Builders of presses, winders and transfer machines need a foot-mounted industrial servo motor that drives the load directly, reverses without lost motion and replaces worn motors on existing beds. We sell it from a catalogue to machine builders and repair shops, about 200 a year. It runs from a servo drive in the machine's cabinet. Some buyers couple it on its foot, others bolt a bell housing to its front flange.

The motor is bolted to a metal bed, in dusty halls where machines are hosed down. No cooling air or water is available. Vertical loads have brakes of their own. It is lifted by a shop crane. All cables must plug in on one side. The drive reads 5 V incremental signals with an index and three commutation signals, and trips on an open temperature contact. It must know the rotor's angle at power-up without moving. A fitter must be able to change the position sensor on site without setting the phase again.

| Need | Target or limit |
|---|---|
| Supply | three-phase drive, 460 V, 28 A continuous |
| Continuous output | 68 N m at 1,650 rpm (11.8 kW) |
| Peak torque | 204 N m for a few seconds |
| Radial load, middle of shaft end | 3,000 N, any direction |
| Bearing fatigue life at that load | 20,000 h |
| Shaft end | 48 k6 × 110, key 14 × 9, M16 end hole |
| Flange | IEC FF215: pilot 180 j6, four 14.5 mm holes on 215 |
| Shaft height | 112 mm |
| Bed bolts | four M12, reached from above, 20 mm adjustment along the shaft |
| Overall, with shaft end and lifting points | 800 × 320 × 300 mm |
| Mass | 90 kg |
| Position signal | at least 2,000 lines |
| Protection | IP65, air up to 40 °C |

## Design

Stations are distances along the shaft from the flange face, positive to the rear.

**1. Load cases**

Three cases rule the design: 68 N m without end, which is a heat problem; 204 N m for seconds, which loads keys, stator seat and foot; and 3,000 N on the shaft end, which loads the bearings.

**2. Direct drive, with magnets on the rotor's surface**

A smaller motor with a 5:1 gearbox would need only 13.6 N m, but at 8,250 rpm and with gear play, which the brief rules out. So the rotor drives the shaft end itself.

The stator is 107 mm in the bore and 270 mm long. The shear in the gap is 68 / (2π × 0.0535² × 0.27) = 14 kPa, modest enough to try without a fan. The length adds up to 716 mm: 110 for the shaft end, 90 to the stator, 270 of stator, 140 behind it and 106 for the encoder.

**3. A 190 mm square between flange and floor**

The flange holes lie 76 mm from the axis both ways. A 190 mm square leaves 11.75 mm of metal outside them, and 112 − 95 = 17 mm for a foot. A 200 mm square would leave 12 mm, and a sunk M10 head takes 11 of that.

The housing has a 31 mm channel at each corner, so that flange bolts go in from behind. Milling it from solid would turn three quarters of the block into chips. A casting would need a pattern and the same boring. An extruded 6063 section brings the channels with it, and a year takes only 78 m.

**4. Eight poles, 36 slots**

- An estimated 7.2 mWb a pole puts 3.6 mWb / (7.9 × 270 mm²) = 1.7 T in the iron behind the slots. Four poles would double the flux and need another 7.9 mm of iron, taken from slots 25 mm deep.
- Each coil has 14 turns of 1.4 mm wire. Three in series and four paths in parallel give 42 turns and 6.2 mm² a phase: 4.5 A/mm² at 28 A.
- Torque per ampere is 1.5 × 4 × √2 × 42 × 0.945 × 0.0072 = 2.42 N m, or 68 N m at 28 A. The back-EMF at 1,650 rpm is about 242 V between lines; the rest of the 460 V is for the winding's own drop at peak current.
- Eight poles and 36 slots cog every 5°. The magnets on the three rotor hubs are stepped by 1.67°, which spreads one cogging period over the three.

The sheets are 0.5 mm M400-50A, 540 to a motor and 108,000 a year, which justifies a progressive die. Slots are lined with aramid card and closed by laminate wedges.

**5. A stator that stays gripped when hot**

Aluminium outgrows steel by 11 × 10⁻⁶ × 175 = 0.0019 mm per kelvin. A 0.1 mm shrink fit alone is gone after 52 K, and the housing may reach 100 °C. So the seat is wetted with epoxy and cured at 135 °C, where it fills the open gap.

Four 4 mm pins in a notch of the stack back up the bond. They alone would carry peak torque at 204 / 0.0875 / (4 × 12.6) = 46 MPa. A snap ring takes thrust.

**6. Rotor and shaft**

Three S355 hubs sit on a 60 mm seat with one 250 mm key. Their 0.07 mm press fit leaves no play when the motor reverses. They carry 72 NdFeB arc magnets, glued and banded with glass tape to 105 mm, which leaves a 1 mm gap. Stainless plates close the ends without shorting the magnets.

The shaft is 42CrMo4. At the 47 mm circlip groove, bending is 3,000 × 65 mm on that section, or 19 MPa. Over the output keyway 42.5 mm remain, and peak torsion is below 14 MPa. Were the notches to raise both fourfold, 76 and 56 MPa would still be far below the 300 MPa or more that 42CrMo4 stands in reversed bending. The standard shaft end sets the size, not strength.

**7. One bearing locates, the other floats**

The front bearing slides on over the 48 mm shaft end, so its bore must be 50: a 6310. With the bearings 400 mm apart and the load 78.5 mm ahead, it carries 3,000 × 478.5 / 400 = 3,590 N, or about 3,720 N with the rotor's weight. With a rating of 62 kN that gives (62 / 3.72)³ million turns, about 47,000 h.

A screwed retainer clamps its outer ring. This matters because the aluminium seat opens by 11 × 10⁻⁶ × 110 × 75 = 0.09 mm when hot.

The rear 6207 slides in its bore under a wave spring. Over 400 mm, housing and shaft differ by about 0.35 mm when hot, and the spring follows.

**8. Angle at power-up, apart from the encoder**

An encoder with commutation tracks would do both jobs, but each replacement would have to be phased. Instead, three Hall latches inside the rear shield read an eight-pole ring. The model has their board, but not yet the latches. Flats clock this ring to the shaft. The outside encoder, 2,500 lines, only counts and gives the index, so its angle on the shaft doesn't matter to the phase.

It sits on an adapter with a bellows coupling. A plugged hole in the adapter reaches the coupling screw.

**9. Foot and lifting**

The foot is a milled 6061 plate, 462 × 282 × 17 mm, held by six sunk M10 screws and clocked by two dowels. It bears only on the housing's underside, milled true to the bore; the rear shield stands 0.5 mm clear. The M12 slots lie 118 mm from the axis, outside the 95 mm body, and are 38 mm long. Two M10 eyebolts stand on a diagonal over the axis. Pulled straight up, even one alone would carry the motor's 765 N at 13 MPa. One ring stands at 70° to the shaft, where a slanted sling would bend it, so the manual must call for a lifting beam.

**10. Leads and sealing**

Power and signal receptacles and the encoder's plug are on one side. The 6 mm² phase leads pass a grommet and have a bow under the cover, so that the receptacle can be drawn out for soldering. Earth has its own screw. Three 140 °C switches in series form the temperature contact.

O-rings seal shields, cover, adapter and encoder; gaskets seal the receptacles; copper rings seal the retainer screws; an FKM lip seals the shaft. The shaft seal sits 2 mm deep in the pilot, so that its lip runs behind the 2 mm cone that leads from the 48 mm shaft end up to the 50 mm seat. The rim that stops the seal is bored to 63 mm, and the front circlip turns clear of it.

**Making 200 a year**

- Extruded, sawn, bored and milled: housing. Its bores grow toward the rear, so one chucking cuts them all.
- Milled and turned from aluminium: shields and cover. Turned: adapter and sensor hub.
- Turned from steel: shaft (seats ground), hubs (keyway broached), plates, retainer.
- Stamped: stator sheets. Die-cut and creased: liners.
- Bought: bearings, seals, magnets, encoder, coupling, receptacles, fasteners, hot-surface signs.

**Assembly**

1. Stack, line, wind, wedge, connect and varnish the stator.
2. Bond it into the hot housing from the rear; add pins and snap ring.
3. Build the rotor. Add retainer, bearings and front shield.
4. Guide the rotor in from the front and screw the shield down.
5. Fit the rear shield with its spring, leading the wires through the grommet.
6. Fit Hall board, sensor ring, receptacles and earth; close the cover.
7. Fit the encoder on its adapter, tighten the coupling, plug the hole.
8. Fit shaft seal, key, eyebolts, hot-surface signs and foot.

To change the encoder, open the plug, loosen the coupling's front screw and take out the four adapter screws. The cover stays on.

**Check against the brief**

| Target | Verdict |
|---|---|
| 460 V, 28 A | met by the winding as calculated, with 242 V at 1,650 rpm; back-EMF to be tested |
| 68 N m continuous | missed by at least 2% at 28 A, since iron loss brakes the rotor by 250 / 173 = 1.4 N m, and seals and bearings drag too; the stack must grow by whatever a torque test at 28 A shows missing, which adds some length and mass. Heat to be tested: copper loss is 36 × 7² × 0.15 Ω = 265 W, iron loss perhaps 250 W |
| 204 N m peak | missed at 84 A: 84 × 2.42 = 203 N m, less drag and what saturation takes. The longer stack must make this up too, or the drive must give more current; torque at 84 A to be tested. Shaft and stator pins carry the load, as do the output key, at 204 / 0.024 / (3.5 × 76) = 32 MPa of the usual 100, and the foot screws, at 204 / (3 × 0.108) = 630 N each |
| 3,000 N, 20,000 h | met, about 47,000 h fatigue life; grease life to be tested |
| Shaft end, shaft height | met: the 48 mm runs the full 110, and the cone up to the seal's seat starts behind it; within the 110 it would take the last 2 mm from a coupling. The height is 95 + 17 = 112 mm as drawn; IEC allows 0 / −0.5 mm, so housing and foot still need tolerances that never add up to more |
| Flange | met: the pilot is turned to +0.014 / −0.011 mm, since ±0.014 mm would fall up to 0.003 mm below j6; the shaft's shoulder starts level with the flange face, where the standard has it, so a bell housing needs no allowance |
| Bed bolts | met, 26 mm of travel for the 20 asked; at the slot's rear end beside the receptacles a spanner fits, a socket doesn't. The 236 × 348 mm pattern isn't the IEC one for this height, whose bolts would lie half under the body, so an existing bed may need new holes. Which patterns do the worn motors leave behind? The foot's slots should follow them where the body leaves room |
| Size | met, 716 × 282 × 263 mm within 800 × 320 × 300 |
| Mass | met, about 78 kg of 90 |
| Position signal, power-up angle, sensor change | met, 2,500 lines against 2,000; at power-up the angle is known to a 15° sector, enough to start, once the board has its latches |
| Cables on one side | met, all three connectors |
| IP65, 40 °C | to be tested |

Weak spots that stay open:

- The continuous rating relies on the metal bed to carry heat away. On a wooden stand the motor must be derated. The heat test must show how large a bed it needs.
- The rear shield may reach 95 °C, and the Hall plug is rated for 105 °C. Shield and housing burn at a touch, so a hot-surface sign is glued to each side of the housing, and the manual has the machine builder guard the motor wherever hands can reach, without shutting off the air around it.
- The power pins are rated for 46 A, so 84 A must stay short, and the drive's limit must be set to end it after a few seconds.
- The putty pockets in the end plates only trim the balance. Larger errors must be machined out.

To the buyer: the model that follows still has the 270 mm stack, which misses the continuous and the peak torque. We won't release it until the motor gives its full 68 and 204 N m. The model's foot still has the 236 × 348 mm pattern, and waits for your answer about the beds.

design.py (build123d, millimetres) builds the pieces and their assembly, and ends with product, the parts list, where each made piece names the folder of its shop programs. Its other words: bodies: what moves as one, the first standing still; joins: how the copies of a body hold; joints: a tree, each at 0 in the pose drawn; cables: drawn only; order: each copy with the way it comes from, and how far; show: about six seconds of the product at work; yearly: how many are made in a year; spec: the ratings, loads, sizes and flows of such a product; drives: what moves each axis; tools: tool points with their payload; tolerances: datums, sizes and fits that matter, by piece. Part 1 of 2:

FILE: design.py
"""Foot-mounted brushless servo motor, 190 mm frame: 460 V, 28 A, 68 N m at 1,650 rpm.

Each piece has its z along the shaft, its x toward the far side and its y upward.
A name that ends in _AT is a station: a distance along the shaft from the flange face.
Turned outlines are lists of (diameter, z) or (diameter, z, chamfer).
"""
import math

from build123d import *


# ---- Threads and screws
PITCH = {3: 0.5, 4: 0.7, 5: 0.8, 6: 1.0, 8: 1.25, 10: 1.5, 16: 2.0}
CLEARANCE = {3: 3.4, 4: 4.5, 5: 5.5, 6: 6.6, 10: 11.0}
COUNTERBORE = {5: 10.0, 6: 11.0, 10: 17.0}
CAP_HEAD = {3: (5.5, 2.5), 4: (7.0, 3.0), 5: (8.5, 4.0), 6: (10.0, 5.0), 10: (16.0, 8.0)}  # ISO 4762: head, key
DRILL_POINT = 140
REAM_STOCK = 0.2
SPIGOT_PLAY, PILOT_PLAY, DOWEL_PLAY = 0.1, 0.04, 0.2
CORD, CORD_GROOVE_W, CORD_GROOVE_DEPTH = 2.5, 3.4, 2.0  # radial O-rings

# ---- Frame
FRAME = 190.0
FACE_HALF = 64.0
CHANNEL_R, EDGE_R = 11.0, 1.5
FLUTES, FLUTE_R = (44.0, 54.0), 1.2
FLANGE_T, FLANGE_R = 25.0, 3.0
HOUSING_L, REAR_L = 392.0, 83.0
REAR_AT = FLANGE_T + HOUSING_L
END_AT = REAR_AT + REAR_L
LOBE, LOBE_OUT = 54.0, 84.0
SHIELD_SCREWS = [(sx * LOBE_OUT, sy * LOBE) for sx, sy in ((1, 1), (-1, 1), (-1, -1), (1, -1))]
SHIELD_DOWEL = (-LOBE, LOBE_OUT)
SHIELD_DOWEL_D, SHIELD_DOWEL_L = 6.0, 16.0
M10_SINK, SHIELD_TAP = 11.0, 24.0
LOBE_TAP = 16.5
EYEBOLTS = [(LOBE, 51.0, 0), (-LOBE, 388.0, 70)]  # across, station, turn of the ring
EYE_OUT, EYE_IN, EYE_COLLAR_D, EYE_COLLAR_H, EYE_RISE, EYE_SHANK = 47.0, 29.0, 16.0, 6.0, 32.0, 14.0
SIGN_AT, SIGN_R, SIGN_T = 225.0, 34.0, 0.5  # hot-surface signs, between the flutes on both sides

# ---- Foot: IEC 60072 shaft height 112, slots for M12
SHAFT_HEIGHT = 112.0
FOOT_T = SHAFT_HEIGHT - FRAME / 2
SEAT_STOCK = 1.0  # extruded on the housing's underside, which is milled true to the bore for the foot
SHIELD_RELIEF = 0.5  # the rear shield stands clear of the foot
FOOT_AT, FOOT_L, FOOT_W, FOOT_R = 32.0, 462.0, 282.0, 2.0
FOOT_SLOTS = [(at - FOOT_AT, side * 118.0) for at in (78.0, 426.0) for side in (-1, 1)]
FOOT_SLOT_L, FOOT_SLOT_W = 38.0, 14.0
FOOT_SCREWS = [(side * LOBE, at) for at in (71.0, 221.0, 371.0) for side in (-1, 1)]
FOOT_DOWELS = [(-LOBE, 111.0), (LOBE, 331.0)]
FOOT_DOWEL_D, FOOT_DOWEL_L = 8.0, 20.0

# ---- Stator: 36 slots, two-layer lap winding
STATOR_AT, STATOR_D, STATOR_BORE = 90.0, 175.0, 107.0
STACKS, STACK_L = 3, 90.0
STATOR_L = STACKS * STACK_L
SHEET_T = 0.5
SHEETS = round(STATOR_L / SHEET_T)
SHRINK = 0.1  # a bonded shrink fit: its epoxy sets hot, so the housing still grips when the motor is hot
SLOTS = 36
SLOT_PITCH = 360 / SLOTS
SLOT_MOUTH, SLOT_W, SLOT_LIP, SLOT_FLOOR, SLOT_R = 2.2, 3.7, 54.4, 79.6, 0.5
# Pins, driven while the housing is hot, sit without play in a notch behind a tooth and lock the stack against torque; a snap ring takes the thrust.
STATOR_PIN_D, STATOR_PIN_L = 4.0, 10.0
STATOR_PINS = [STATOR_AT + STATOR_L * (k + 0.5) / 4 for k in range(4)]
NOTCH_X, NOTCH_W = STATOR_D / 2 * math.sin(math.radians(SLOT_PITCH / 2)), STATOR_PIN_D
NOTCH_FLOOR = FRAME / 2 - STATOR_PIN_L - 0.2
SNAP_D, SNAP_RIM, SNAP_T, SNAP_GROOVE_W, SNAP_AT = 177.5, 5.0, 2.5, 2.7, STATOR_AT + STATOR_L + 0.3
LINER_T, LINER_PLAY, CUFF = 0.25, 0.02, 3.0
WEDGE_W, WEDGE_T = 3.1, 1.0  # lies between the legs of the liner, which lap it up to the tooth lips
SEPARATOR_W, SEPARATOR_T = 3.1, 2.0
WIRE, WIRE_PITCH, WIRE_BEND = 1.5, 1.56, 1.5  # over the enamel of 1.4 wire
ROWS, COLUMN, NOSE_COLUMN = 7, 0.8, 1.3  # 2 columns of 7 rows: 14 turns
SPAN = 4
LAYER_MID, LAYER_GAP = 67.36, 1.8
STRAIGHT, MITRE, NOSE, NOSE_STEP, NOSE_SKEW = 4.5, 0.5, 24.0, 1.9, 0.34
INNER_FLARE, OUTER_FLARE = 2.5, 3.4
END_TURN = NOSE + (ROWS - 1) * NOSE_STEP + WIRE / 2
LEAD = 42.0
LACING_FROM, LACING_W, LACING_T, LACING_D = 6.0, 10.0, 0.5, 159.0
CARRIER_AT = STATOR_AT + STATOR_L + END_TURN
CARRIER_IN, CARRIER_OUT, CARRIER_T = 120.0, 159.6, 5.0
BUS_R = {"U": 62.4, "V": 67.4, "W": 72.4, "star": 77.4}
BUS_WIRE, BUS_GROOVE, BUS_ARC, BUS_START = 2.4, 2.5, 355, 275
BUS_AT = CARRIER_AT + CARRIER_T - BUS_GROOVE + BUS_WIRE / 2
SWITCH_SIZE, SWITCH_R, SWITCH_COILS = (13.0, 4.0, 6.0), 71.0, (13, 25, 37)

# ---- Housing
FRONT_SEAT, REAR_SEAT, SPIGOT_L = 172.0, 176.0, 9.0
EXTRUDED_BORE = 169.0
STATOR_SEAT = (STATOR_AT - FLANGE_T, STATOR_AT - FLANGE_T + STATOR_L + 7)
HOUSING_BORE = [(FRONT_SEAT, 0, 1), (FRONT_SEAT, STATOR_SEAT[0]), (STATOR_D - SHRINK, STATOR_SEAT[0]), (STATOR_D - SHRINK, STATOR_SEAT[1]),
                (REAR_SEAT, STATOR_SEAT[1] + 2), (REAR_SEAT, HOUSING_L, 1)]

# ---- Bearings and seal: bore, outside, width
FRONT_BEARING, FRONT_BEARING_AT = (50.0, 110.0, 27.0), 10.0  # 6310
REAR_BEARING, REAR_BEARING_AT = (35.0, 72.0, 17.0), 415.0  # 6207
FRONT_SHOULDER_AT = FRONT_BEARING_AT + FRONT_BEARING[2]
WAVE_AT = REAR_BEARING_AT + REAR_BEARING[2]
WAVE_OUT, WAVE_IN, WAVE_T, WAVE_FITTED, WAVE_SQUEEZE, WAVES = 71.0, 63.0, 0.7, 3.5, 0.3, 4  # 5.5 free, 230 N fitted
SEAL, SEAL_AT = (50.0, 68.0, 8.0), -2.0  # DIN 3760
# DIN 471: groove, thickness, groove width, rim
FRONT_CLIP, REAR_CLIP, ROTOR_CLIP = (47.0, 2.0, 2.15, 5.1), (33.0, 1.5, 1.6, 3.9), (57.0, 2.0, 2.15, 5.8)

# ---- Front shield: IEC 60072 flange FF215
PILOT_D, PILOT_H = 180.0, 4.0
FLANGE_PCD, FLANGE_HOLE = 215.0, 14.5
RETAINER_D, RETAINER_AT, RETAINER_T, RETAINER_PCD = 140.0, 39.0, 8.0, 125.0
RETAINER_SCREW_AT, SEAL_WASHER_T = 6.0, 1.0
FRONT_HUB_AT = RETAINER_AT - 0.3  # short of the retainer, so that its screws clamp the outer ring
FRONT_GROOVE = FLANGE_T + 2.5
FRONT_PILOT = [(PILOT_D, -PILOT_H, 0.8), (PILOT_D, 0)]
FRONT_SPIGOT = [(FRONT_SEAT - SPIGOT_PLAY, FLANGE_T), (FRONT_SEAT - SPIGOT_PLAY, FLANGE_T + SPIGOT_L, 0.8),
                (RETAINER_D, FLANGE_T + SPIGOT_L), (RETAINER_D, FRONT_HUB_AT, 0.8)]
FRONT_BORE = [(SEAL[1], -PILOT_H, 0.8), (SEAL[1], SEAL_AT + SEAL[2]), (63, SEAL_AT + SEAL[2]), (63, 8), (98, 8), (98, FRONT_BEARING_AT),
              (FRONT_BEARING[1], FRONT_BEARING_AT), (FRONT_BEARING[1], FRONT_HUB_AT, 0.8)]
RETAINER_LIP = RETAINER_AT - FRONT_SHOULDER_AT
RETAINER_OUT = [(FRONT_BEARING[1] - 0.3, -RETAINER_LIP, 0.5), (FRONT_BEARING[1] - 0.3, 0), (RETAINER_D, 0, 0.5), (RETAINER_D, RETAINER_T, 1)]
RETAINER_BORE = [(98, -RETAINER_LIP), (98, 1), (70, 1), (70, RETAINER_T, 0.5)]

# ---- Rear shield, from its joint face
WALL_FRONT, WALL_REAR = 17.0, 25.0
HUB_D, HUB_FRONT = 86.0, REAR_BEARING_AT - REAR_AT - 2
SPIGOT_BORE = 167.0
CAVITY_D = 140.0
COVER_D, COVER_RIM, COVER_T, COVER_PCD, COVER_SINK, COVER_TAP = 170.0, 9.0, 17.0, 155.0, 5.5, 10.5
REAR_GROOVE = -2.5 - CORD_GROOVE_W
REAR_SPIGOT = [(REAR_SEAT - SPIGOT_PLAY, -SPIGOT_L, 0.8), (REAR_SEAT - SPIGOT_PLAY, 0)]
WAVE_FLOOR = WAVE_AT + WAVE_FITTED - REAR_AT
REAR_BEARING_BORE = [(REAR_BEARING[1], HUB_FRONT, 1), (REAR_BEARING[1], WAVE_FLOOR), (54, WAVE_FLOOR), (54, WALL_REAR)]
REAR_CAVITY = [(CAVITY_D, WALL_REAR), (CAVITY_D, REAR_L - COVER_RIM, 1), (COVER_D + 0.4, REAR_L - COVER_RIM), (COVER_D + 0.4, REAR_L, 0.5)]
REAR_SCREW_SEAT = 70.0
GROMMET_R, GROMMET_ANGLE, GROMMET_HOLE, GROMMET_BORE, GROMMET_LIP = 56.5, 74, 20.0, 15.0, 24.0
EARTH_R, EARTH_ANGLE, LUG_TURN, LUG_T, LUG_L, LUG_BARREL = 57.0, 250, 112, 1.2, 22.0, 6.4
WASHER_T, TOOTHED_T = 1.6, 0.7
CLAMP_R, CLAMP_ANGLE, CLAMP_ARM, CLAMP_BORE, CLAMP_T, CLAMP_W = 59.0, 15, 7.0, 3.2, 1.0, 7.0
PLUGS_AT = 462.5
# Receptacles on the far side: height, flange, hole square, wall hole, barrel, barrel length
POWER = (12.0, 41.3, 31.75, 32.0, 34.9, 19.0)  # MIL-DTL-5015 shell 22
SIGNAL = (-31.0, 28.6, 23.0, 20.0, 22.2, 11.0)  # MIL-DTL-26482 shell 14
PLUG_FLANGE_T, PLUG_TAIL, PLUG_CUP, POWER_PIN, PLUG_TAP = 3.0, 9.0, 6.0, 6.0, 7.5
POWER_PINS = {"A": (1, -1), "B": (-1, -1), "C": (-1, 1), "D": (1, 1)}  # insert 22-22: clockwise from the key, seen on the pins
POWER_TURN = 180  # key downward, so that pin D is next to the earth screw
GASKET_T, GASKET_FITTED, GASKET_RIM, PLUG_R = 1.0, 0.85, 0.6, 3.0

# ---- Cover and adapter, from the rear face of the body
ADAPTER_D, ADAPTER_L = 92.0, 45.0
ADAPTER_SPIGOT, ADAPTER_SPIGOT_L, ADAPTER_ROOM, ADAPTER_WALL = 64.0, 8.0, 54.0, 10.0
ADAPTER_PCD, ADAPTER_SINK, ADAPTER_TAP = 78.0, 8.0, 10.0
COVER_GROOVE, ADAPTER_GROOVE = -COVER_RIM - 2 - CORD_GROOVE_W, -2 - CORD_GROOVE_W
COVER_OUT = [(CAVITY_D - SPIGOT_PLAY, -COVER_T, 0.8), (CAVITY_D - SPIGOT_PLAY, -COVER_RIM), (COVER_D, -COVER_RIM, 0.5), (COVER_D, 0, 0.5)]
COVER_BORE = [(ADAPTER_SPIGOT, -COVER_T, 0.5), (ADAPTER_SPIGOT, 0, 1)]
ENCODER_PILOT, ENCODER_PILOT_H, ENCODER_PCD = 50.0, 4.0, 42.0  # synchro flange
ADAPTER_OUT = [(ADAPTER_SPIGOT - PILOT_PLAY, -ADAPTER_SPIGOT_L, 0.8), (ADAPTER_SPIGOT - PILOT_PLAY, 0), (ADAPTER_D, 0, 0.5), (ADAPTER_D, ADAPTER_L, 1)]
ADAPTER_BORE = [(ADAPTER_ROOM, -ADAPTER_SPIGOT_L, 0.5), (ADAPTER_ROOM, ADAPTER_L - ADAPTER_WALL), (30, ADAPTER_L - ADAPTER_WALL),
                (30, ADAPTER_L - ENCODER_PILOT_H), (ENCODER_PILOT, ADAPTER_L - ENCODER_PILOT_H), (ENCODER_PILOT, ADAPTER_L, 0.5)]
FACE_CORD, FACE_GROOVE_D, FACE_GROOVE_W, FACE_GROOVE_DEPTH = 2.0, 57.0, 3.0, 1.5
ACCESS, ACCESS_SINK_D, ACCESS_SINK, ACCESS_PITCH, ACCESS_TAP = 20.5, 13.0, 4.0, 1.0, 10.0

# ---- Encoder, from its flange face
ENCODER_AT = END_AT + ADAPTER_L
ENCODER_D, ENCODER_BASE, ENCODER_BAND_D, ENCODER_CAP_FROM, ENCODER_CAP_D, ENCODER_L = 64.0, 22.0, 63.0, 32.0, 68.0, 61.0
ENCODER_TURN, ENCODER_BOSS, ENCODER_BOSS_H, ENCODER_PLUG_D, ENCODER_PLUG_L = 12, 28.0, 40.0, 26.0, 20.0
ENCODER_PLUG_AT = ENCODER_CAP_FROM + ENCODER_BOSS / 2 - 4
ENCODER_SHAFT_L, ENCODER_PLUG_SHANK = 10.0, 7.0
COUPLING_D, COUPLING_L, COUPLING_HUB = 25.0, 24.0, 7.0
COUPLING_AT = ENCODER_AT - ENCODER_PILOT_H - 0.5 - COUPLING_L

# ---- Rotor: eight poles
HUB_OUT, MAGNET_T, MAGNET_L, MAGNET_ARC, POLES, STEP_SKEW = 94.0, 5.0, 30.0, 36, 8, 5 / 3
MAGNET_OUT, BAND_T = HUB_OUT + 2 * MAGNET_T, 0.5
ROTOR_BORE, ROTOR_PRESS = 60.0, 0.07
PLATE_T, BALANCE_PCD, BALANCE_HOLES, BALANCE_HOLE_D, BALANCE_DEPTH = 10.0, 86.0, 12, 6.0, 5.0
ROTOR_KEY, ROTOR_KEYWAY, ROTOR_HUB_KEYWAY = (18.0, 11.0, 250.0), 7.0, 4.4  # DIN 6885
ROTOR_CLIP_AT = STATOR_AT + STATOR_L + PLATE_T + 0.2
HUB_OUTSIDE = [(HUB_OUT, 0, 0.3), (HUB_OUT, STACK_L, 0.3)]
HUB_BORE = [(ROTOR_BORE, 0, 1), (ROTOR_BORE, STACK_L, 1)]
PLATE_OUTSIDE = [(MAGNET_OUT, 0, 0.5), (MAGNET_OUT, PLATE_T, 0.5)]
PLATE_BORE = [(ROTOR_BORE, 0, 1), (ROTOR_BORE, PLATE_T, 1)]

# ---- Hall commutation
SPACER_L = 4.0
BOARD_AT = REAR_AT + WALL_REAR + SPACER_L
BOARD_D, BOARD_BORE, BOARD_T, BOARD_PCD, BOARD_HOLE, BOARD_TURN = 92.0, 36.0, 1.6, 80.0, 3.2, 0
# The rotor's pole over its key is north, and the sensor ring's pole on its flat is south. Key, flats and set screw lie in line,
# so Hall U is high while the back-EMF from U to V is positive, with the shaft end turning clockwise.
FIRST_HALL, SENSOR_FLAT = 20, 21.5
HALL_R, SOCKET_R, SOCKET_ANGLE = 26.5, 38.5, 180
SOCKET_SIZE = (4.9, 14.9, 6.0)  # Molex Mini-SPOX, 5 ways
SENSOR_AT, SENSOR_OUT, SENSOR_IN, SENSOR_T = 450.0, 60.0, 46.0, 3.0
SENSOR_BORE, SENSOR_HUB_L, SENSOR_BOSS, SENSOR_SCREW = 20.0, 17.0, 35.0, 12.5
SENSOR_HUB_OUT = [(SENSOR_IN - 0.1, 0, 0.3), (SENSOR_IN - 0.1, SENSOR_T), (SENSOR_OUT, SENSOR_T, 0.3), (SENSOR_OUT, 7, 0.5),
                  (SENSOR_BOSS, 7), (SENSOR_BOSS, SENSOR_HUB_L, 0.5)]
SENSOR_HUB_BORE = [(SENSOR_BORE, 0, 0.6), (SENSOR_BORE, SENSOR_HUB_L, 0.6)]

# ---- Shaft: IEC 60072 end 48 k6 x 110, key DIN 6885, end hole DIN 332 M16
OUTPUT_D, OUTPUT_L, TIP_AT = 48.0, 110.0, -110.0
OUTPUT_KEY, OUTPUT_KEYWAY = (14.0, 9.0, 90.0), 5.5  # on the far side
END_TAP = 36.0
JOURNAL_PRESS, SLIP, KEY_PRESS = 0.01, 0.02, 0.03
COLLAR_D, STUB_D, STUB_AT, TAIL_AT = 66.0, 10.0, 510.0, COUPLING_AT + COUPLING_HUB
FLAT, FLAT_L = 0.8, 8.0
SHAFT = [(OUTPUT_D + JOURNAL_PRESS, TIP_AT, 1.5), (OUTPUT_D + JOURNAL_PRESS, TIP_AT + OUTPUT_L),
         (SEAL[0] - 0.04, TIP_AT + OUTPUT_L + 2), (SEAL[0] - 0.04, FRONT_BEARING_AT - 1),
         (FRONT_BEARING[0] + JOURNAL_PRESS, FRONT_BEARING_AT - 1), (FRONT_BEARING[0] + JOURNAL_PRESS, FRONT_SHOULDER_AT),
         (COLLAR_D, FRONT_SHOULDER_AT, 0.5), (COLLAR_D, STATOR_AT - PLATE_T, 0.5),
         (ROTOR_BORE + ROTOR_PRESS, STATOR_AT - PLATE_T), (ROTOR_BORE + ROTOR_PRESS, ROTOR_CLIP_AT + 8, 1.5),
         (44, ROTOR_CLIP_AT + 8), (44, REAR_BEARING_AT, 0.5),
         (REAR_BEARING[0] + JOURNAL_PRESS, REAR_BEARING_AT), (REAR_BEARING[0] + JOURNAL_PRESS, WAVE_AT + 5.5, 1),
         (28, WAVE_AT + 5.5), (28, SENSOR_AT, 0.5), (SENSOR_BORE - SLIP, SENSOR_AT), (SENSOR_BORE - SLIP, STUB_AT, 1),
         (STUB_D - SLIP, STUB_AT), (STUB_D - SLIP, TAIL_AT, 0.5)]
CLIP_GROOVES = [(FRONT_CLIP[0], FRONT_BEARING_AT - FRONT_CLIP[2], FRONT_CLIP[2]), (REAR_CLIP[0], WAVE_AT, REAR_CLIP[2]),
                (ROTOR_CLIP[0], ROTOR_CLIP_AT, ROTOR_CLIP[2])]
OUTPUT_KEY_AT, ROTOR_KEY_AT = TIP_AT + OUTPUT_L / 2 - 2, STATOR_AT + STATOR_L / 2

UP = (Align.CENTER, Align.CENTER, Align.MIN)
DOWN = (Align.CENTER, Align.CENTER, Align.MAX)


# ================================================================ shared features
def polar(radius, degrees):
    return radius * math.cos(math.radians(degrees)), radius * math.sin(math.radians(degrees))


def bolt_circle(diameter, count, start=0):
    return [polar(diameter / 2, start + k * 360 / count) for k in range(count)]


def chamfered(outline):
    """A closed outline as (diameter, z), its chamfers cut."""
    points = []
    for k, (d, z, *chamfer_size) in enumerate(outline):
        if not chamfer_size:
            points.append((d, z))
            continue
        for other in (outline[k - 1], outline[(k + 1) % len(outline)]):
            share = chamfer_size[0] / math.hypot((other[0] - d) / 2, other[1] - z)
            points.append((d + (other[0] - d) * share, z + (other[1] - z) * share))
    return points


def half_section(outside, bore=None):
    """The half section between an outside and a bore, both listed from front to rear."""
    bore = bore or [(0, outside[0][1]), (0, outside[-1][1])]
    with BuildSketch(Plane.XZ) as section:
        with BuildLine():
            Polyline([(d / 2, z) for d, z in chamfered(outside + bore[::-1])], close=True)
        make_face()
    return section.sketch


def ring_section(inner, outer, z, length):
    return half_section([(outer, z), (outer, z + length)], [(inner, z), (inner, z + length)])


def cord_groove(seat, z):
    return ring_section(seat - 2 * CORD_GROOVE_DEPTH, seat + 1, z, CORD_GROOVE_W)


def point_depth(diameter):
    return diameter / 2 / math.tan(math.radians(DRILL_POINT / 2))


def blind_hole(diameter, depth, core, core_depth):
    """A hole down from z = 0, with the pilot drill's hole and point under it."""
    with BuildPart() as hole:
        revolve(half_section([(0, -core_depth - point_depth(core)), (core, -core_depth), (core, -depth), (diameter, -depth), (diameter, 0)], [(0, 0)]), Axis.Z)
    return hole.part


def tap_drill_depth(size, depth):
    return depth + 2 * PITCH[size]


def tapped_hole(size, depth):
    return blind_hole(size, depth, size - PITCH[size], tap_drill_depth(size, depth))


def dowel_depth(length):
    return length / 2 + 1.5


def dowel_hole(diameter, length):
    return blind_hole(diameter, dowel_depth(length), diameter - REAM_STOCK, dowel_depth(length) + 0.01)


def clocking_hole(diameter, length):
    """Takes the free half of a dowel, with play: the spigot centres, the dowel only clocks."""
    diameter, depth = diameter + DOWEL_PLAY, dowel_depth(length)
    with BuildPart() as hole:
        revolve(half_section([(0, -depth - point_depth(diameter)), (diameter, -depth), (diameter, 0)], [(0, 0)]), Axis.Z)
    return hole.part


def face(z, way=1):
    """A working plane across the shaft that looks to the rear (1) or to the front (-1), with the piece's own x."""
    return Plane((0, 0, z), x_dir=(1, 0, 0), z_dir=(0, 0, way))


def on_face(points, z, way=1):
    return [Location(Plane((x, y, z), x_dir=(1, 0, 0), z_dir=(0, 0, way))) for x, y in points]


def on_top(across, z, way=1, height=FRAME / 2):
    return Location(Plane((across, way * height, z), x_dir=(0, 0, 1), z_dir=(0, way, 0)))


def on_far_side(height, z, out=FRAME / 2):
    return Location(Plane((out, height, z), x_dir=(0, 1, 0), z_dir=(1, 0, 0)))


def plug_screws(plug):
    return [(sy * plug[2] / 2, sz * plug[2] / 2) for sy, sz in ((1, 1), (-1, 1), (-1, -1), (1, -1))]


def frame_section(fluted=False, relief=0):
    """The square body with a channel at each corner, which lets the flange bolts in. A relief sets its underside back."""
    with BuildSketch() as section:
        Rectangle(FRAME, 2 * FACE_HALF)
        with Locations((0, relief / 2)):
            Rectangle(2 * FACE_HALF, FRAME - relief)
        fillet([v for v in section.vertices() if max(abs(v.X), abs(v.Y)) < FACE_HALF + 1], CHANNEL_R)
        fillet([v for v in section.vertices() if max(abs(v.X), abs(v.Y)) > FRAME / 2 - relief - 0.1], EDGE_R)
        if fluted:
            with PolarLocations(FRAME / 2, 4), Locations([(0, side * flute) for flute in FLUTES for side in (-1, 1)]):
                Circle(FLUTE_R, mode=Mode.SUBTRACT)
    return section.sketch


# ================================================================ body
def make_housing():
    with BuildPart() as housing:
        extrude(frame_section(fluted=True), HOUSING_L)
        mouths = [(FRAME, 0)] + HOUSING_BORE + [(FRAME, HOUSING_L)]
        revolve(half_section(chamfered(mouths)[1:-1]), Axis.Z, mode=Mode.SUBTRACT)
        for z, way in ((0, -1), (HOUSING_L, 1)):
            with Locations(on_face(SHIELD_SCREWS, z, way)):
                add(tapped_hole(10, SHIELD_TAP), mode=Mode.SUBTRACT)
            with Locations(on_face([SHIELD_DOWEL], z, way)):
                add(dowel_hole(SHIELD_DOWEL_D, SHIELD_DOWEL_L), mode=Mode.SUBTRACT)
        with Locations([on_top(x, at - FLANGE_T) for x, at, _ in EYEBOLTS] + [on_top(x, at - FLANGE_T, -1) for x, at in FOOT_SCREWS]):
            add(tapped_hole(10, LOBE_TAP), mode=Mode.SUBTRACT)
        with Locations([on_top(x, at - FLANGE_T, -1) for x, at in FOOT_DOWELS]):
            add(dowel_hole(FOOT_DOWEL_D, FOOT_DOWEL_L), mode=Mode.SUBTRACT)
        with Locations([on_top(NOTCH_X, at - FLANGE_T, -1) for at in STATOR_PINS]):
            Cylinder(STATOR_PIN_D / 2, STATOR_PIN_L, align=DOWN, mode=Mode.SUBTRACT)
        revolve(ring_section(STATOR_D - 1, SNAP_D, SNAP_AT - FLANGE_T, SNAP_GROOVE_W), Axis.Z, mode=Mode.SUBTRACT)
    return housing.part


def make_front_shield():
    with BuildPart() as shield:
        with BuildSketch():
            RectangleRounded(FRAME, FRAME, FLANGE_R)
            Circle(RETAINER_D / 2, mode=Mode.SUBTRACT)
        extrude(amount=FLANGE_T)
        revolve(half_section(FRONT_PILOT + FRONT_SPIGOT, FRONT_BORE), Axis.Z)
        revolve(cord_groove(FRONT_SEAT, FRONT_GROOVE), Axis.Z, mode=Mode.SUBTRACT)
        with Locations(on_face(bolt_circle(FLANGE_PCD, 4, 45), 0, -1)):
            Hole(FLANGE_HOLE / 2, FLANGE_T)
        with Locations(on_face(SHIELD_SCREWS, 0, -1)):
            CounterBoreHole(CLEARANCE[10] / 2, COUNTERBORE[10] / 2, M10_SINK, FLANGE_T)
        with Locations(on_face(bolt_circle(RETAINER_PCD, 4, 45), -PILOT_H, -1)):
            CounterBoreHole(CLEARANCE[6] / 2, COUNTERBORE[6] / 2, RETAINER_SCREW_AT + SEAL_WASHER_T + PILOT_H, FRONT_HUB_AT + PILOT_H)
        with Locations(on_face([SHIELD_DOWEL], FLANGE_T)):
            add(clocking_hole(SHIELD_DOWEL_D, SHIELD_DOWEL_L), mode=Mode.SUBTRACT)
    return shield.part


def make_retainer():
    with BuildPart() as retainer:
        revolve(half_section(RETAINER_OUT, RETAINER_BORE), Axis.Z)
        with Locations(on_face(bolt_circle(RETAINER_PCD, 4, 45), RETAINER_T)):
            Hole(6 / 2, RETAINER_T)
    return retainer.part


def make_rear_shield():
    with BuildPart() as shield:
        extrude(frame_section(relief=SHIELD_RELIEF), REAR_L)
        Cylinder(REAR_SEAT / 2 - 0.5, REAR_L, align=UP, mode=Mode.SUBTRACT)
        winding_room = [(SPIGOT_BORE, -SPIGOT_L), (SPIGOT_BORE, WALL_FRONT), (HUB_D, WALL_FRONT), (HUB_D, HUB_FRONT)]
        revolve(half_section(REAR_SPIGOT + [(REAR_SPIGOT[1][0], REAR_L)], winding_room + REAR_BEARING_BORE + REAR_CAVITY), Axis.Z)
        revolve(cord_groove(REAR_SEAT, REAR_GROOVE), Axis.Z, mode=Mode.SUBTRACT)
        with Locations(on_face(SHIELD_SCREWS, REAR_L)):
            CounterBoreHole(CLEARANCE[10] / 2, COUNTERBORE[10] / 2, REAR_L - REAR_SCREW_SEAT, REAR_L)
        with Locations(on_face([SHIELD_DOWEL], 0, -1)):
            add(clocking_hole(SHIELD_DOWEL_D, SHIELD_DOWEL_L), mode=Mode.SUBTRACT)
        with Locations(on_face(bolt_circle(COVER_PCD, 4, 45), REAR_L - COVER_RIM)):
            add(tapped_hole(5, COVER_TAP), mode=Mode.SUBTRACT)
        for diameter, point in ((GROMMET_HOLE, polar(GROMMET_R, GROMMET_ANGLE)), (6, polar(EARTH_R, EARTH_ANGLE)), (3, polar(CLAMP_R - CLAMP_ARM, CLAMP_ANGLE))):
            with Locations(on_face([point], WALL_REAR)):
                Cylinder(diameter / 2, WALL_REAR - WALL_FRONT, align=DOWN, mode=Mode.SUBTRACT)
        with Locations(on_face(bolt_circle(BOARD_PCD, 3, BOARD_TURN), WALL_REAR)):
            add(tapped_hole(3, PLUG_TAP), mode=Mode.SUBTRACT)
        for plug in (POWER, SIGNAL):
            with Locations(on_far_side(plug[0], PLUGS_AT - REAR_AT)):
                Cylinder(plug[3] / 2, FRAME / 2 - 30, align=DOWN, mode=Mode.SUBTRACT)
                with Locations(plug_screws(plug)):
                    add(tapped_hole(3, PLUG_TAP), mode=Mode.SUBTRACT)
    return shield.part


def make_cover():
    with BuildPart() as cover:
        revolve(half_section(COVER_OUT, COVER_BORE), Axis.Z)
        revolve(cord_groove(CAVITY_D, COVER_GROOVE), Axis.Z, mode=Mode.SUBTRACT)
        with Locations(bolt_circle(COVER_PCD, 4, 45)):
            CounterBoreHole(CLEARANCE[5] / 2, COUNTERBORE[5] / 2, COVER_SINK, COVER_RIM)
        with Locations(bolt_circle(ADAPTER_PCD, 4, 45)):
            add(tapped_hole(5, ADAPTER_TAP), mode=Mode.SUBTRACT)
    return cover.part


def make_adapter():
    with BuildPart() as adapter:
        revolve(half_section(ADAPTER_OUT, ADAPTER_BORE), Axis.Z)
        revolve(cord_groove(ADAPTER_SPIGOT, ADAPTER_GROOVE), Axis.Z, mode=Mode.SUBTRACT)
        revolve(ring_section(FACE_GROOVE_D - FACE_GROOVE_W, FACE_GROOVE_D + FACE_GROOVE_W, ADAPTER_L - FACE_GROOVE_DEPTH, FACE_GROOVE_DEPTH), Axis.Z, mode=Mode.SUBTRACT)
        with Locations(on_face(bolt_circle(ADAPTER_PCD, 4, 45), ADAPTER_L)):
            CounterBoreHole(CLEARANCE[5] / 2, COUNTERBORE[5] / 2, ADAPTER_SINK, ADAPTER_L)
        with Locations(on_face(bolt_circle(ENCODER_PCD, 4, ENCODER_TURN), ADAPTER_L)):
            Hole(CLEARANCE[4] / 2, ADAPTER_WALL)
        with Locations(on_top(0, ACCESS, height=ADAPTER_D / 2)):
            CounterBoreHole(8 / 2, ACCESS_SINK_D / 2, ACCESS_SINK, ACCESS_SINK + ACCESS_TAP)
            Cylinder((8 - ACCESS_PITCH) / 2, ADAPTER_D / 2, align=DOWN, mode=Mode.SUBTRACT)
    return adapter.part


def make_foot():
    """Lies as in the product: x along the shaft from its front edge, z up from the floor."""
    with BuildPart() as foot:
        with BuildSketch():
            RectangleRounded(FOOT_L, FOOT_W, FOOT_R, align=(Align.MIN, Align.CENTER))
            with Locations(FOOT_SLOTS):
                SlotOverall(FOOT_SLOT_L, FOOT_SLOT_W, mode=Mode.SUBTRACT)
        extrude(amount=FOOT_T)
        with Locations(on_face([(at - FOOT_AT, y) for y, at in FOOT_SCREWS], 0, -1)):
            CounterBoreHole(CLEARANCE[10] / 2, COUNTERBORE[10] / 2, M10_SINK, FOOT_T)
        with Locations(on_face([(at - FOOT_AT, y) for y, at in FOOT_DOWELS], FOOT_T)):
            Hole((FOOT_DOWEL_D + DOWEL_PLAY) / 2, FOOT_T)
    return foot.part


def gasket(plug):
    with BuildPart() as sheet:
        with BuildSketch():
            RectangleRounded(plug[1] + 2 * GASKET_RIM, plug[1] + 2 * GASKET_RIM, PLUG_R)
            Circle(plug[3] / 2, mode=Mode.SUBTRACT)
            with Locations(plug_screws(plug)):
                Circle(CLEARANCE[3] / 2, mode=Mode.SUBTRACT)
        extrude(amount=GASKET_T)
    return sheet.part


def make_power_gasket():
    return gasket(POWER)


def make_signal_gasket():
    return gasket(SIGNAL)


# ================================================================ stator
def slot_outline():
    """One semi-closed slot as (x, y, corner radius), open into the bore."""
    side = [(STATOR_BORE / 2 - 1.5, SLOT_MOUTH / 2, 0), (SLOT_LIP, SLOT_MOUTH / 2, 0), (SLOT_LIP, SLOT_W / 2, 0), (SLOT_FLOOR, SLOT_W / 2, SLOT_R)]
    return [(x, -y, r) for x, y, r in side] + side[::-1]


def make_stator_sheet():
    with BuildSketch() as slot:
        Polygon([(x, y) for x, y, _ in slot_outline()], align=None)
        fillet(slot.vertices().group_by(Axis.X)[-1], SLOT_R)
    with BuildPart() as sheet:
        with BuildSketch():
            Circle(STATOR_D / 2)
            Circle(STATOR_BORE / 2, mode=Mode.SUBTRACT)
            with PolarLocations(0, SLOTS):
                add(slot.sketch, mode=Mode.SUBTRACT)
            with Locations((NOTCH_X, -NOTCH_FLOOR)):  # for the stacking jig's key, and then for the stator pins
                Rectangle(NOTCH_W, NOTCH_W, align=(Align.CENTER, Align.MAX), mode=Mode.SUBTRACT)
        extrude(amount=SHEET_T)
    return sheet.part


def make_slot_liner():
    floor, width, start = SLOT_FLOOR - LINER_PLAY, SLOT_W - 2 * LINER_PLAY, SLOT_LIP + LINER_PLAY
    with BuildPart() as liner:
        for inset, mode in ((0, Mode.ADD), (LINER_T, Mode.SUBTRACT)):
            with BuildSketch(face(-CUFF)) as section:
                with Locations((start, 0)):
                    Rectangle(floor - inset - start, width - 2 * inset, align=(Align.MIN, Align.CENTER))
                fillet(section.vertices().group_by(Axis.X)[-1], SLOT_R - inset)
            extrude(amount=STATOR_L + 2 * CUFF, mode=mode)
    return liner.part


def strip(thickness, width):
    with BuildPart() as bar:
        with BuildSketch(face(-CUFF)):
            Rectangle(thickness, width)
        extrude(amount=STATOR_L + 2 * CUFF)
    return bar.part


def make_wedge():
    return strip(WEDGE_T, WEDGE_W)


def make_separator():
    return strip(SEPARATOR_T, SEPARATOR_W)


def winding_point(radius, side, degrees, z):
    return Vector(radius, side, z).rotate(Axis.Z, degrees)


def coil_corners():
    """The wire's corners. It spirals in through one column and out through the other; each turn runs forward in
    the floor of one slot and back in the mouth of the fourth from it. Both leads stand at the rear."""
    half = SPAN * SLOT_PITCH / 2
    turns = [(row, -1) for row in reversed(range(ROWS))] + [(row, 1) for row in range(ROWS)]
    corners = []
    for row, column in turns:
        outer, inner = (LAYER_MID + way * (LAYER_GAP + row * WIRE_PITCH) for way in (1, -1))
        side, nose_side, mitre, nose = column * COLUMN, column * NOSE_COLUMN, column * MITRE, NOSE + row * NOSE_STEP
        outer_nose, inner_nose = outer + OUTER_FLARE + column * NOSE_SKEW, inner + INNER_FLARE - column * NOSE_SKEW
        corners += [winding_point(outer_nose, nose_side, 0, STATOR_L + nose + NOSE_STEP * (column < 0)),
                    winding_point(outer, side, -half, STATOR_L + STRAIGHT - mitre), winding_point(outer, side, -half, mitre - STRAIGHT),
                    winding_point(outer_nose, nose_side, 0, -nose), winding_point(inner_nose, nose_side, 0, -nose),
                    winding_point(inner, side, half, -STRAIGHT - mitre), winding_point(inner, side, half, STATOR_L + STRAIGHT + mitre),
                    winding_point(inner_nose, nose_side, 0, STATOR_L + nose + NOSE_STEP * (column > 0))]
    start, finish = (Vector(p.X, p.Y, STATOR_L + LEAD) for p in (corners[0], corners[-1]))
    return [start, *corners, finish]


def rounded_run(corners, radius):
    """A run of straights and arcs through corners: for each bend its start, middle and end, and the headings in and out."""
    bends = []
    for before, corner, after in zip(corners, corners[1:], corners[2:]):
        heading, onward = (corner - before).normalized(), (after - corner).normalized()
        half = math.radians(heading.get_angle(onward)) / 2
        back = radius * math.tan(half)
        middle = corner + (onward - heading).normalized() * radius * (1 / math.cos(half) - 1)
        bends.append((corner - heading * back, middle, corner + onward * back, heading, onward))
    return bends


def make_coil():
    """Enamelled wire, wound on a former and fed turn by turn through the slot mouths."""
    corners = coil_corners()
    edges, here = [], corners[0]
    for start, middle, end, _, _ in rounded_run(corners, WIRE_BEND):
        edges += [Edge.make_line(here, start), Edge.make_three_point_arc(start, middle, end)]
        here = end
    path = Wire(edges + [Edge.make_line(here, corners[-1])])
    with BuildPart() as coil:
        with BuildSketch(Plane(corners[0], z_dir=(0, 0, -1))):
            Circle(WIRE / 2)
        sweep(path=path)
    return coil.part


def make_ring_carrier():
    with BuildPart() as carrier:
        revolve(ring_section(CARRIER_IN, CARRIER_OUT, 0, CARRIER_T), Axis.Z)
        for radius in BUS_R.values():
            revolve(ring_section(2 * radius - BUS_GROOVE, 2 * radius + BUS_GROOVE, CARRIER_T - BUS_GROOVE, BUS_GROOVE), Axis.Z, mode=Mode.SUBTRACT)
    return carrier.part


def make_bus_ring(name):
    with BuildPart() as ring:
        with BuildSketch(Plane.XZ), Locations((BUS_R[name], 0)):
            Circle(BUS_WIRE / 2)
        revolve(axis=Axis.Z, revolution_arc=BUS_ARC)
    return ring.part


def make_u_ring():
    return make_bus_ring("U")


def make_v_ring():
    return make_bus_ring("V")


def make_w_ring():
    return make_bus_ring("W")


def make_star_ring():
    return make_bus_ring("star")


# ================================================================ rotor
def make_shaft():
    with BuildPart() as shaft:
        revolve(half_section(SHAFT), Axis.Z)
        for diameter, at, width in CLIP_GROOVES:
            revolve(ring_section(diameter, COLLAR_D, at, width), Axis.Z, mode=Mode.SUBTRACT)
        for diameter, at, key, depth in ((OUTPUT_D, OUTPUT_KEY_AT, OUTPUT_KEY, OUTPUT_KEYWAY), (ROTOR_BORE, ROTOR_KEY_AT, ROTOR_KEY, ROTOR_KEYWAY)):
            with BuildSketch(on_far_side(0, at, diameter / 2 - depth)):
                SlotOverall(key[2], key[0] - KEY_PRESS, rotation=90)
            extrude(amount=key[1], mode=Mode.SUBTRACT)
        with Locations(on_far_side(0, SENSOR_AT + SENSOR_SCREW, SENSOR_BORE / 2 - FLAT), Rot(0, 0, 90) * on_far_side(0, TAIL_AT - FLAT_L / 2, STUB_D / 2 - FLAT)):
            Box(SENSOR_BORE, FLAT_L, 2 * FLAT, align=UP, mode=Mode.SUBTRACT)
        with Locations(on_face([(0, 0)], TIP_AT, -1)):
            add(tapped_hole(16, END_TAP), mode=Mode.SUBTRACT)
    return shaft.part


def make_rotor_hub():
    with BuildPart() as hub:
        revolve(half_section(HUB_OUTSIDE, HUB_BORE), Axis.Z)
        Box(ROTOR_BORE / 2 + ROTOR_HUB_KEYWAY, ROTOR_KEY[0], STACK_L, align=(Align.MIN, Align.CENTER, Align.MIN), mode=Mode.SUBTRACT)
    return hub.part


def make_balance_plate():
    with BuildPart() as plate:
        revolve(half_section(PLATE_OUTSIDE, PLATE_BORE), Axis.Z)
        with Locations(on_face(bolt_circle(BALANCE_PCD, BALANCE_HOLES), PLATE_T)):  # pockets for balancing putty
            Cylinder(BALANCE_HOLE_D / 2, BALANCE_DEPTH, align=DOWN, mode=Mode.SUBTRACT)
    return plate.part


def make_sensor_hub():
    with BuildPart() as hub:
        revolve(half_section(SENSOR_HUB_OUT, SENSOR_HUB_BORE), Axis.Z)
        with Locations((SENSOR_FLAT, 0, 0)):
            Box(SENSOR_IN, SENSOR_IN, SENSOR_T, align=(Align.MIN, Align.CENTER, Align.MIN), mode=Mode.SUBTRACT)
        with Locations(on_far_side(0, SENSOR_SCREW, SENSOR_BOSS / 2)):
            Cylinder(4 / 2, SENSOR_BOSS / 2, align=DOWN, mode=Mode.SUBTRACT)
    return hub.part


def make_hall_board():
    with BuildPart() as board:
        with BuildSketch():
            Circle(BOARD_D / 2)
            Circle(BOARD_BORE / 2, mode=Mode.SUBTRACT)
            with Locations(bolt_circle(BOARD_PCD, 3, BOARD_TURN)):
                Circle(BOARD_HOLE / 2, mode=Mode.SUBTRACT)
        extrude(amount=BOARD_T)
    return board.part


# ================================================================ bought pieces
def make_ring(inner, outer, length):
    with BuildPart() as ring:
        revolve(ring_section(inner, outer, 0, length), Axis.Z)
    return ring.part


def make_cap_screw(size, length):
    head, key = CAP_HEAD[size]
    lead = min(0.12 * size, 0.6)
    with BuildPart() as screw:
        revolve(half_section([(size, -length, lead), (size, 0), (head, 0), (head, size, size / 10)]), Axis.Z)
        with BuildSketch(face(size)):
            RegularPolygon(key / 2, 6, major_radius=False)
        extrude(amount=-0.55 * size, mode=Mode.SUBTRACT)
    return screw.part


def make_set_screw(size, length):
    with BuildPart() as screw:
        revolve(half_section([(size, -length, 0.12 * size), (size, 0)]), Axis.Z)
        with BuildSketch():
            RegularPolygon(size / 4, 6, major_radius=False)
        extrude(amount=-size / 2, mode=Mode.SUBTRACT)
    return screw.part


def make_dowel(diameter, length):
    with BuildPart() as dowel:
        revolve(half_section([(diameter, 0, diameter / 10), (diameter, length, diameter / 10)]), Axis.Z)
    return dowel.part


def make_key(width, height, length):
    with BuildPart() as key:
        with BuildSketch():
            SlotOverall(length, width, rotation=90)
        extrude(amount=height)
        chamfer(key.edges().group_by(Axis.Z)[0] + key.edges().group_by(Axis.Z)[-1], 0.4)
    return key.part


def make_o_ring(bore, cord):
    with BuildPart() as ring:
        Torus((bore + cord) / 2, cord / 2)
    return ring.part


def make_inner_ring(bore, outside, width):
    mean, ball = (bore + outside) / 2, 0.3 * (outside - bore)
    with BuildPart() as ring:
        revolve(half_section([(mean - 0.6 * ball, 0), (mean - 0.6 * ball, width)], [(bore, 0, 1), (bore, width, 1)]), Axis.Z)
        with Locations((0, 0, width / 2)):
            Torus(mean / 2, ball / 2, mode=Mode.SUBTRACT)
    return ring.part


def make_outer_ring(bore, outside, width):
    mean, ball = (bore + outside) / 2, 0.3 * (outside - bore)
    with BuildPart() as ring:
        revolve(half_section([(outside, 0, 1), (outside, width, 1)], [(mean + 0.6 * ball, 0), (mean + 0.6 * ball, width)]), Axis.Z)
        for z in (0.5, width - 1.5):
            revolve(ring_section(mean - 0.6 * ball + 0.1, mean + ball, z, 1), Axis.Z)
        with Locations((0, 0, width / 2)):
            Torus(mean / 2, ball / 2 - 0.03)
    return ring.part


def make_circlip(groove, thickness, _, rim):
    with BuildPart() as clip:
        with BuildSketch():
            with Locations((-rim / 4, 0)):
                Circle(groove / 2 + 0.75 * rim)
            with Locations([(groove / 2 + 3.2, side * 4.5) for side in (-1, 1)]):
                Circle(3.3)
                Circle(1.25, mode=Mode.SUBTRACT)
            Circle(groove / 2, mode=Mode.SUBTRACT)
            Rectangle(groove, 3, align=(Align.MIN, Align.CENTER), mode=Mode.SUBTRACT)
        extrude(amount=thickness)
    return clip.part


def make_snap_ring():
    with BuildPart() as ring:
        revolve(ring_section(SNAP_D - 2 * SNAP_RIM, SNAP_D, 0, SNAP_T), Axis.Z, 345)
    return ring.part


def make_wave_spring():
    rise = (WAVE_FITTED + WAVE_SQUEEZE - WAVE_T) / 2
    rims = [Edge.make_spline([(*polar(d / 2, a), rise * (1 + math.cos(math.radians(WAVES * a)))) for a in range(4, 360, 11)]) for d in (WAVE_IN, WAVE_OUT)]
    with BuildPart() as spring:
        add(Solid.extrude(Face.make_surface_from_curves(*rims), (0, 0, WAVE_T)))
    return spring.part


def make_shaft_seal():
    bore, outside, width = SEAL
    with BuildPart() as seal:
        revolve(half_section([(outside + 0.2, 0, 0.4), (outside + 0.2, width, 0.8)],
                             [(bore + 1, 0), (bore + 2.5, 2), (bore - 0.5, 5.5), (bore + 2, 7), (bore + 6, 7), (bore + 6, 2), (outside - 4, 2), (outside - 4, width)]), Axis.Z)
    return seal.part


def make_magnet():
    with BuildPart() as magnet:
        revolve(ring_section(HUB_OUT, MAGNET_OUT, 0, MAGNET_L), Axis.Z, MAGNET_ARC)
    return magnet.part


def make_sensor_ring():
    with BuildPart() as ring:
        with BuildSketch():
            Circle(SENSOR_OUT / 2)
            Circle(SENSOR_IN / 2, mode=Mode.SUBTRACT)
            with Locations((SENSOR_FLAT + 0.05, 0)):
                Rectangle(SENSOR_IN / 2 - SENSOR_FLAT, SENSOR_IN / 2, align=(Align.MIN, Align.CENTER))
        extrude(amount=SENSOR_T)
    return ring.part


def make_thermal_switch():
    with BuildPart() as switch:
        Box(*SWITCH_SIZE, align=(Align.CENTER, Align.MIN, Align.MAX))
        chamfer(switch.edges().filter_by(Axis.X), 0.6)
    return switch.part


def make_eyebolt():
    with BuildPart() as eyebolt:
        revolve(half_section([(10, -EYE_SHANK, 0.8), (10, 0), (EYE_COLLAR_D, 0), (EYE_COLLAR_D, EYE_COLLAR_H - 1), (12, EYE_COLLAR_H + 1), (8, EYE_RISE - (EYE_OUT + EYE_IN) / 4)]), Axis.Z)
        with Locations((0, 0, EYE_RISE)):
            Torus((EYE_OUT + EYE_IN) / 4, (EYE_OUT - EYE_IN) / 4, rotation=(90, 0, 90))
    return eyebolt.part


def make_hot_sign():
    with BuildPart() as sign:
        with BuildSketch() as outline:
            RegularPolygon(SIGN_R, 3)
            fillet(outline.vertices(), 3)
        extrude(amount=SIGN_T)
    return sign.part


def make_grommet():
    wall = WALL_REAR - WALL_FRONT
    with BuildPart() as grommet:
        revolve(half_section([(GROMMET_HOLE - 1, -1.8), (GROMMET_HOLE + 1.2, 0), (GROMMET_HOLE, 0), (GROMMET_HOLE, wall), (GROMMET_LIP, wall), (GROMMET_LIP, wall + 1.8, 0.8)],
                             [(GROMMET_BORE, -1.8, 0.8), (GROMMET_BORE, wall + 1.8, 0.8)]), Axis.Z)
    return grommet.part


def make_toothed_washer():
    with BuildPart() as washer:
        with BuildSketch():
            Circle(11 / 2)
            Circle(6.4 / 2, mode=Mode.SUBTRACT)
            with PolarLocations(11 / 2, 9):
                Rectangle(2.2, 1.6, mode=Mode.SUBTRACT)
        extrude(amount=TOOTHED_T)
    return washer.part


def make_lead_clamp():
    with BuildPart() as clamp:
        with BuildSketch(Plane.XZ):
            with Locations((CLAMP_ARM, CLAMP_BORE / 2 + CLAMP_T)):
                Circle(CLAMP_BORE / 2 + CLAMP_T)
            with Locations((-CLAMP_W / 2, 0)):
                Rectangle(CLAMP_ARM + CLAMP_W / 2, 2 * CLAMP_T, align=(Align.MIN, Align.MIN))
            with Locations((CLAMP_ARM, CLAMP_BORE / 2 + CLAMP_T)):
                Circle(CLAMP_BORE / 2, mode=Mode.SUBTRACT)
        extrude(amount=CLAMP_W / 2, both=True)
        Hole(CLEARANCE[3] / 2)
    return clamp.part


def make_earth_lug():
    with BuildPart() as lug:
        with BuildSketch():
            Circle(6)
            Rectangle(LUG_L - 2, 6, align=(Align.MIN, Align.CENTER))
            Circle(3.2, mode=Mode.SUBTRACT)
        extrude(amount=LUG_T)
        with BuildSketch(Plane.YZ.offset(LUG_L)), Locations((0, LUG_BARREL / 2 + 0.2)):
            Circle(LUG_BARREL / 2)
        extrude(amount=-10)
    return lug.part


def receptacle(plug, pins, pin_d, cup_d):
    """A keyed flange receptacle: its flange stands on z = 0, its solder cups point to -z."""
    _, flange, _, wall_hole, barrel, length = plug
    with BuildPart() as shell:
        with BuildSketch():
            RectangleRounded(flange, flange, PLUG_R)
            with Locations(plug_screws(plug)):
                Circle(3.2 / 2, mode=Mode.SUBTRACT)
        extrude(amount=PLUG_FLANGE_T)
        revolve(half_section([(wall_hole - 0.5, -PLUG_TAIL, 0.8), (wall_hole - 0.5, 0), (barrel, 0), (barrel, PLUG_FLANGE_T + length, 0.8)],
                             [(0, -PLUG_TAIL), (0, PLUG_FLANGE_T + 2), (barrel - 4, PLUG_FLANGE_T + 2), (barrel - 4, PLUG_FLANGE_T + length)]), Axis.Z)
        with Locations((barrel / 2 - 2, 0, PLUG_FLANGE_T)):
            Box(2.4, 2, length - 1, align=UP)
        with Locations(pins):
            Cylinder(pin_d / 2, PLUG_FLANGE_T + length - 3, align=UP)
            Cylinder(cup_d / 2, PLUG_TAIL + PLUG_CUP, align=DOWN)
    return shell.part


def make_power_receptacle():
    return receptacle(POWER, [(sy * POWER_PIN, sz * POWER_PIN) for sy, sz in POWER_PINS.values()], 3.6, 6)


def make_signal_receptacle():
    return receptacle(SIGNAL, [(0, 0)] + bolt_circle(6.6, 6) + bolt_circle(13.2, 12), 1, 1.6)


def make_hall_socket():
    with BuildPart() as socket:
        Box(*SOCKET_SIZE, align=UP)
        with Locations((0, 0, 1.5)):
            Box(SOCKET_SIZE[0] - 1.6, SOCKET_SIZE[1] - 1.6, SOCKET_SIZE[2], align=UP, mode=Mode.SUBTRACT)
        with Locations((SOCKET_SIZE[0] / 2, 0, 3)):
            Box(2, 2, SOCKET_SIZE[2], align=UP, mode=Mode.SUBTRACT)
    return socket.part


def make_hall_plug():
    with BuildPart() as plug:
        Box(SOCKET_SIZE[0] - 1.57, SOCKET_SIZE[1] - 1.57, 8, align=UP)
        with Locations((SOCKET_SIZE[0] / 2 - 0.6, 0, 2)):
            Box(1.2, 1.8, 6, align=UP)
    return plug.part


def make_access_plug():
    with BuildPart() as plug:
        revolve(half_section([(8, -8, 0.6), (8, 0), (12, 0), (12, 3, 0.4)]), Axis.Z)
        with BuildSketch(face(3)):
            RegularPolygon(2, 6, major_radius=False)
        extrude(amount=-4, mode=Mode.SUBTRACT)
    return plug.part

def make_coupling():
    folds = [(d, COUPLING_HUB + (COUPLING_L - 2 * COUPLING_HUB) * k / 8) for k, d in enumerate((19, 24) * 4 + (19,))]
    with BuildPart() as coupling:
        revolve(half_section([(COUPLING_D, 0, 0.5), (COUPLING_D, COUPLING_HUB), *folds, (COUPLING_D, COUPLING_L - COUPLING_HUB), (COUPLING_D, COUPLING_L, 0.5)],
                             [(STUB_D, 0, 0.3), (STUB_D, COUPLING_HUB - 0.5), *[(d - 2, z) for d, z in folds], (STUB_D, COUPLING_L - COUPLING_HUB + 0.5), (STUB_D, COUPLING_L, 0.3)]), Axis.Z)
        with Locations([on_far_side(0, z, COUPLING_D / 2) for z in (COUPLING_HUB / 2, COUPLING_L - COUPLING_HUB / 2)]):
            Cylinder(4 / 2, COUPLING_D / 2, align=DOWN, mode=Mode.SUBTRACT)
    return coupling.part


def make_encoder_case():
    with BuildPart() as case:
        revolve(half_section([(ENCODER_PILOT - SLIP, -ENCODER_PILOT_H, 0.6), (ENCODER_PILOT - SLIP, 0), (ENCODER_D, 0, 0.4), (ENCODER_D, ENCODER_BASE, 0.4),
                              (ENCODER_BAND_D - 4, ENCODER_BASE), (ENCODER_BAND_D - 4, ENCODER_CAP_FROM), (ENCODER_CAP_D, ENCODER_CAP_FROM), (ENCODER_CAP_D, ENCODER_L)],
                             [(STUB_D + 0.04, -ENCODER_PILOT_H), (STUB_D + 0.04, ENCODER_CAP_FROM), (0, ENCODER_CAP_FROM), (0, ENCODER_L)]), Axis.Z)
        fillet(case.edges().group_by(Axis.Z)[-1], 3)
        with BuildSketch(on_far_side(0, ENCODER_PLUG_AT, ENCODER_BOSS_H)):
            RectangleRounded(ENCODER_BOSS, ENCODER_BOSS, 2)
        extrude(amount=ENCODER_CAP_D / 2 - 6 - ENCODER_BOSS_H)
        revolve(ring_section(ENCODER_BAND_D - 4, ENCODER_BAND_D + 0.2, ENCODER_BASE, ENCODER_CAP_FROM - ENCODER_BASE), Axis.Z, mode=Mode.SUBTRACT)
        with Locations(on_far_side(0, ENCODER_PLUG_AT, ENCODER_BOSS_H)):
            Cylinder(16 / 2, ENCODER_PLUG_SHANK + 3, align=DOWN, mode=Mode.SUBTRACT)
        with Locations(on_face(bolt_circle(ENCODER_PCD, 4), -ENCODER_PILOT_H, -1)):
            add(tapped_hole(4, 8), mode=Mode.SUBTRACT)
    return case.part


def make_encoder_receptacle():
    with BuildPart() as socket:
        revolve(half_section([(16, -ENCODER_PLUG_SHANK, 0.8), (16, 0), (ENCODER_PLUG_D - 3, 0), (ENCODER_PLUG_D - 3, 4), (ENCODER_PLUG_D, 4), (ENCODER_PLUG_D, ENCODER_PLUG_L, 1)],
                             [(10, -ENCODER_PLUG_SHANK), (10, 3), (0, 3), (0, 6), (ENCODER_PLUG_D - 4, 6), (ENCODER_PLUG_D - 4, ENCODER_PLUG_L)]), Axis.Z)
        with Locations(on_face(bolt_circle(14, 8) + bolt_circle(5, 2), 6)):
            Cylinder(0.8, ENCODER_PLUG_L - 10, align=UP)
    return socket.part


def make_encoder_shaft():
    with BuildPart() as shaft:
        revolve(half_section([(STUB_D - SLIP, -ENCODER_PILOT_H - ENCODER_SHAFT_L, 0.5), (STUB_D - SLIP, ENCODER_CAP_FROM - 1)]), Axis.Z)
        with Locations(on_far_side(0, -ENCODER_PILOT_H - ENCODER_SHAFT_L + FLAT_L / 2, STUB_D / 2 - FLAT)):
            Box(STUB_D, FLAT_L, 2 * FLAT, align=UP, mode=Mode.SUBTRACT)
    return shaft.part


# ================================================================ places
AXIS = Location((0, 0, SHAFT_HEIGHT)) * Location(Plane.YZ)


def station(at, turn=0):
    return AXIS * Pos(0, 0, at) * Rot(0, 0, turn)


def world(x, y, at):
    return [at, x, y + SHAFT_HEIGHT]


def on_plug(plug, out):
    return AXIS * on_far_side(plug[0], PLUGS_AT, FRAME / 2 + out)


if __name__ == "__main__":
    sheet, coil, liner, wedge, separator = make_stator_sheet(), make_coil(), make_slot_liner(), make_wedge(), make_separator()
    hub, plate, magnet, switch, eyebolt, sign = make_rotor_hub(), make_balance_plate(), make_magnet(), make_thermal_switch(), make_eyebolt(), make_hot_sign()
    lacing, spacer = make_ring(LACING_D, LACING_D + 2 * LACING_T, LACING_W), make_ring(3.2, 6, SPACER_L)
    shield_dowel, foot_dowel = make_dowel(SHIELD_DOWEL_D, SHIELD_DOWEL_L), make_dowel(FOOT_DOWEL_D, FOOT_DOWEL_L)
    screws = {size: make_cap_screw(*size) for size in ((10, 35), (10, 90), (10, 20), (6, 40), (6, 10), (5, 12), (5, 45), (4, 12), (3, 12), (3, 10), (3, 8))}
    set_screw, stator_pin, seal_washer = make_set_screw(4, 8), make_dowel(STATOR_PIN_D, STATOR_PIN_L), make_ring(6.2, 9.9, SEAL_WASHER_T)
    slots = [station(STATOR_AT, k * SLOT_PITCH) for k in range(SLOTS)]
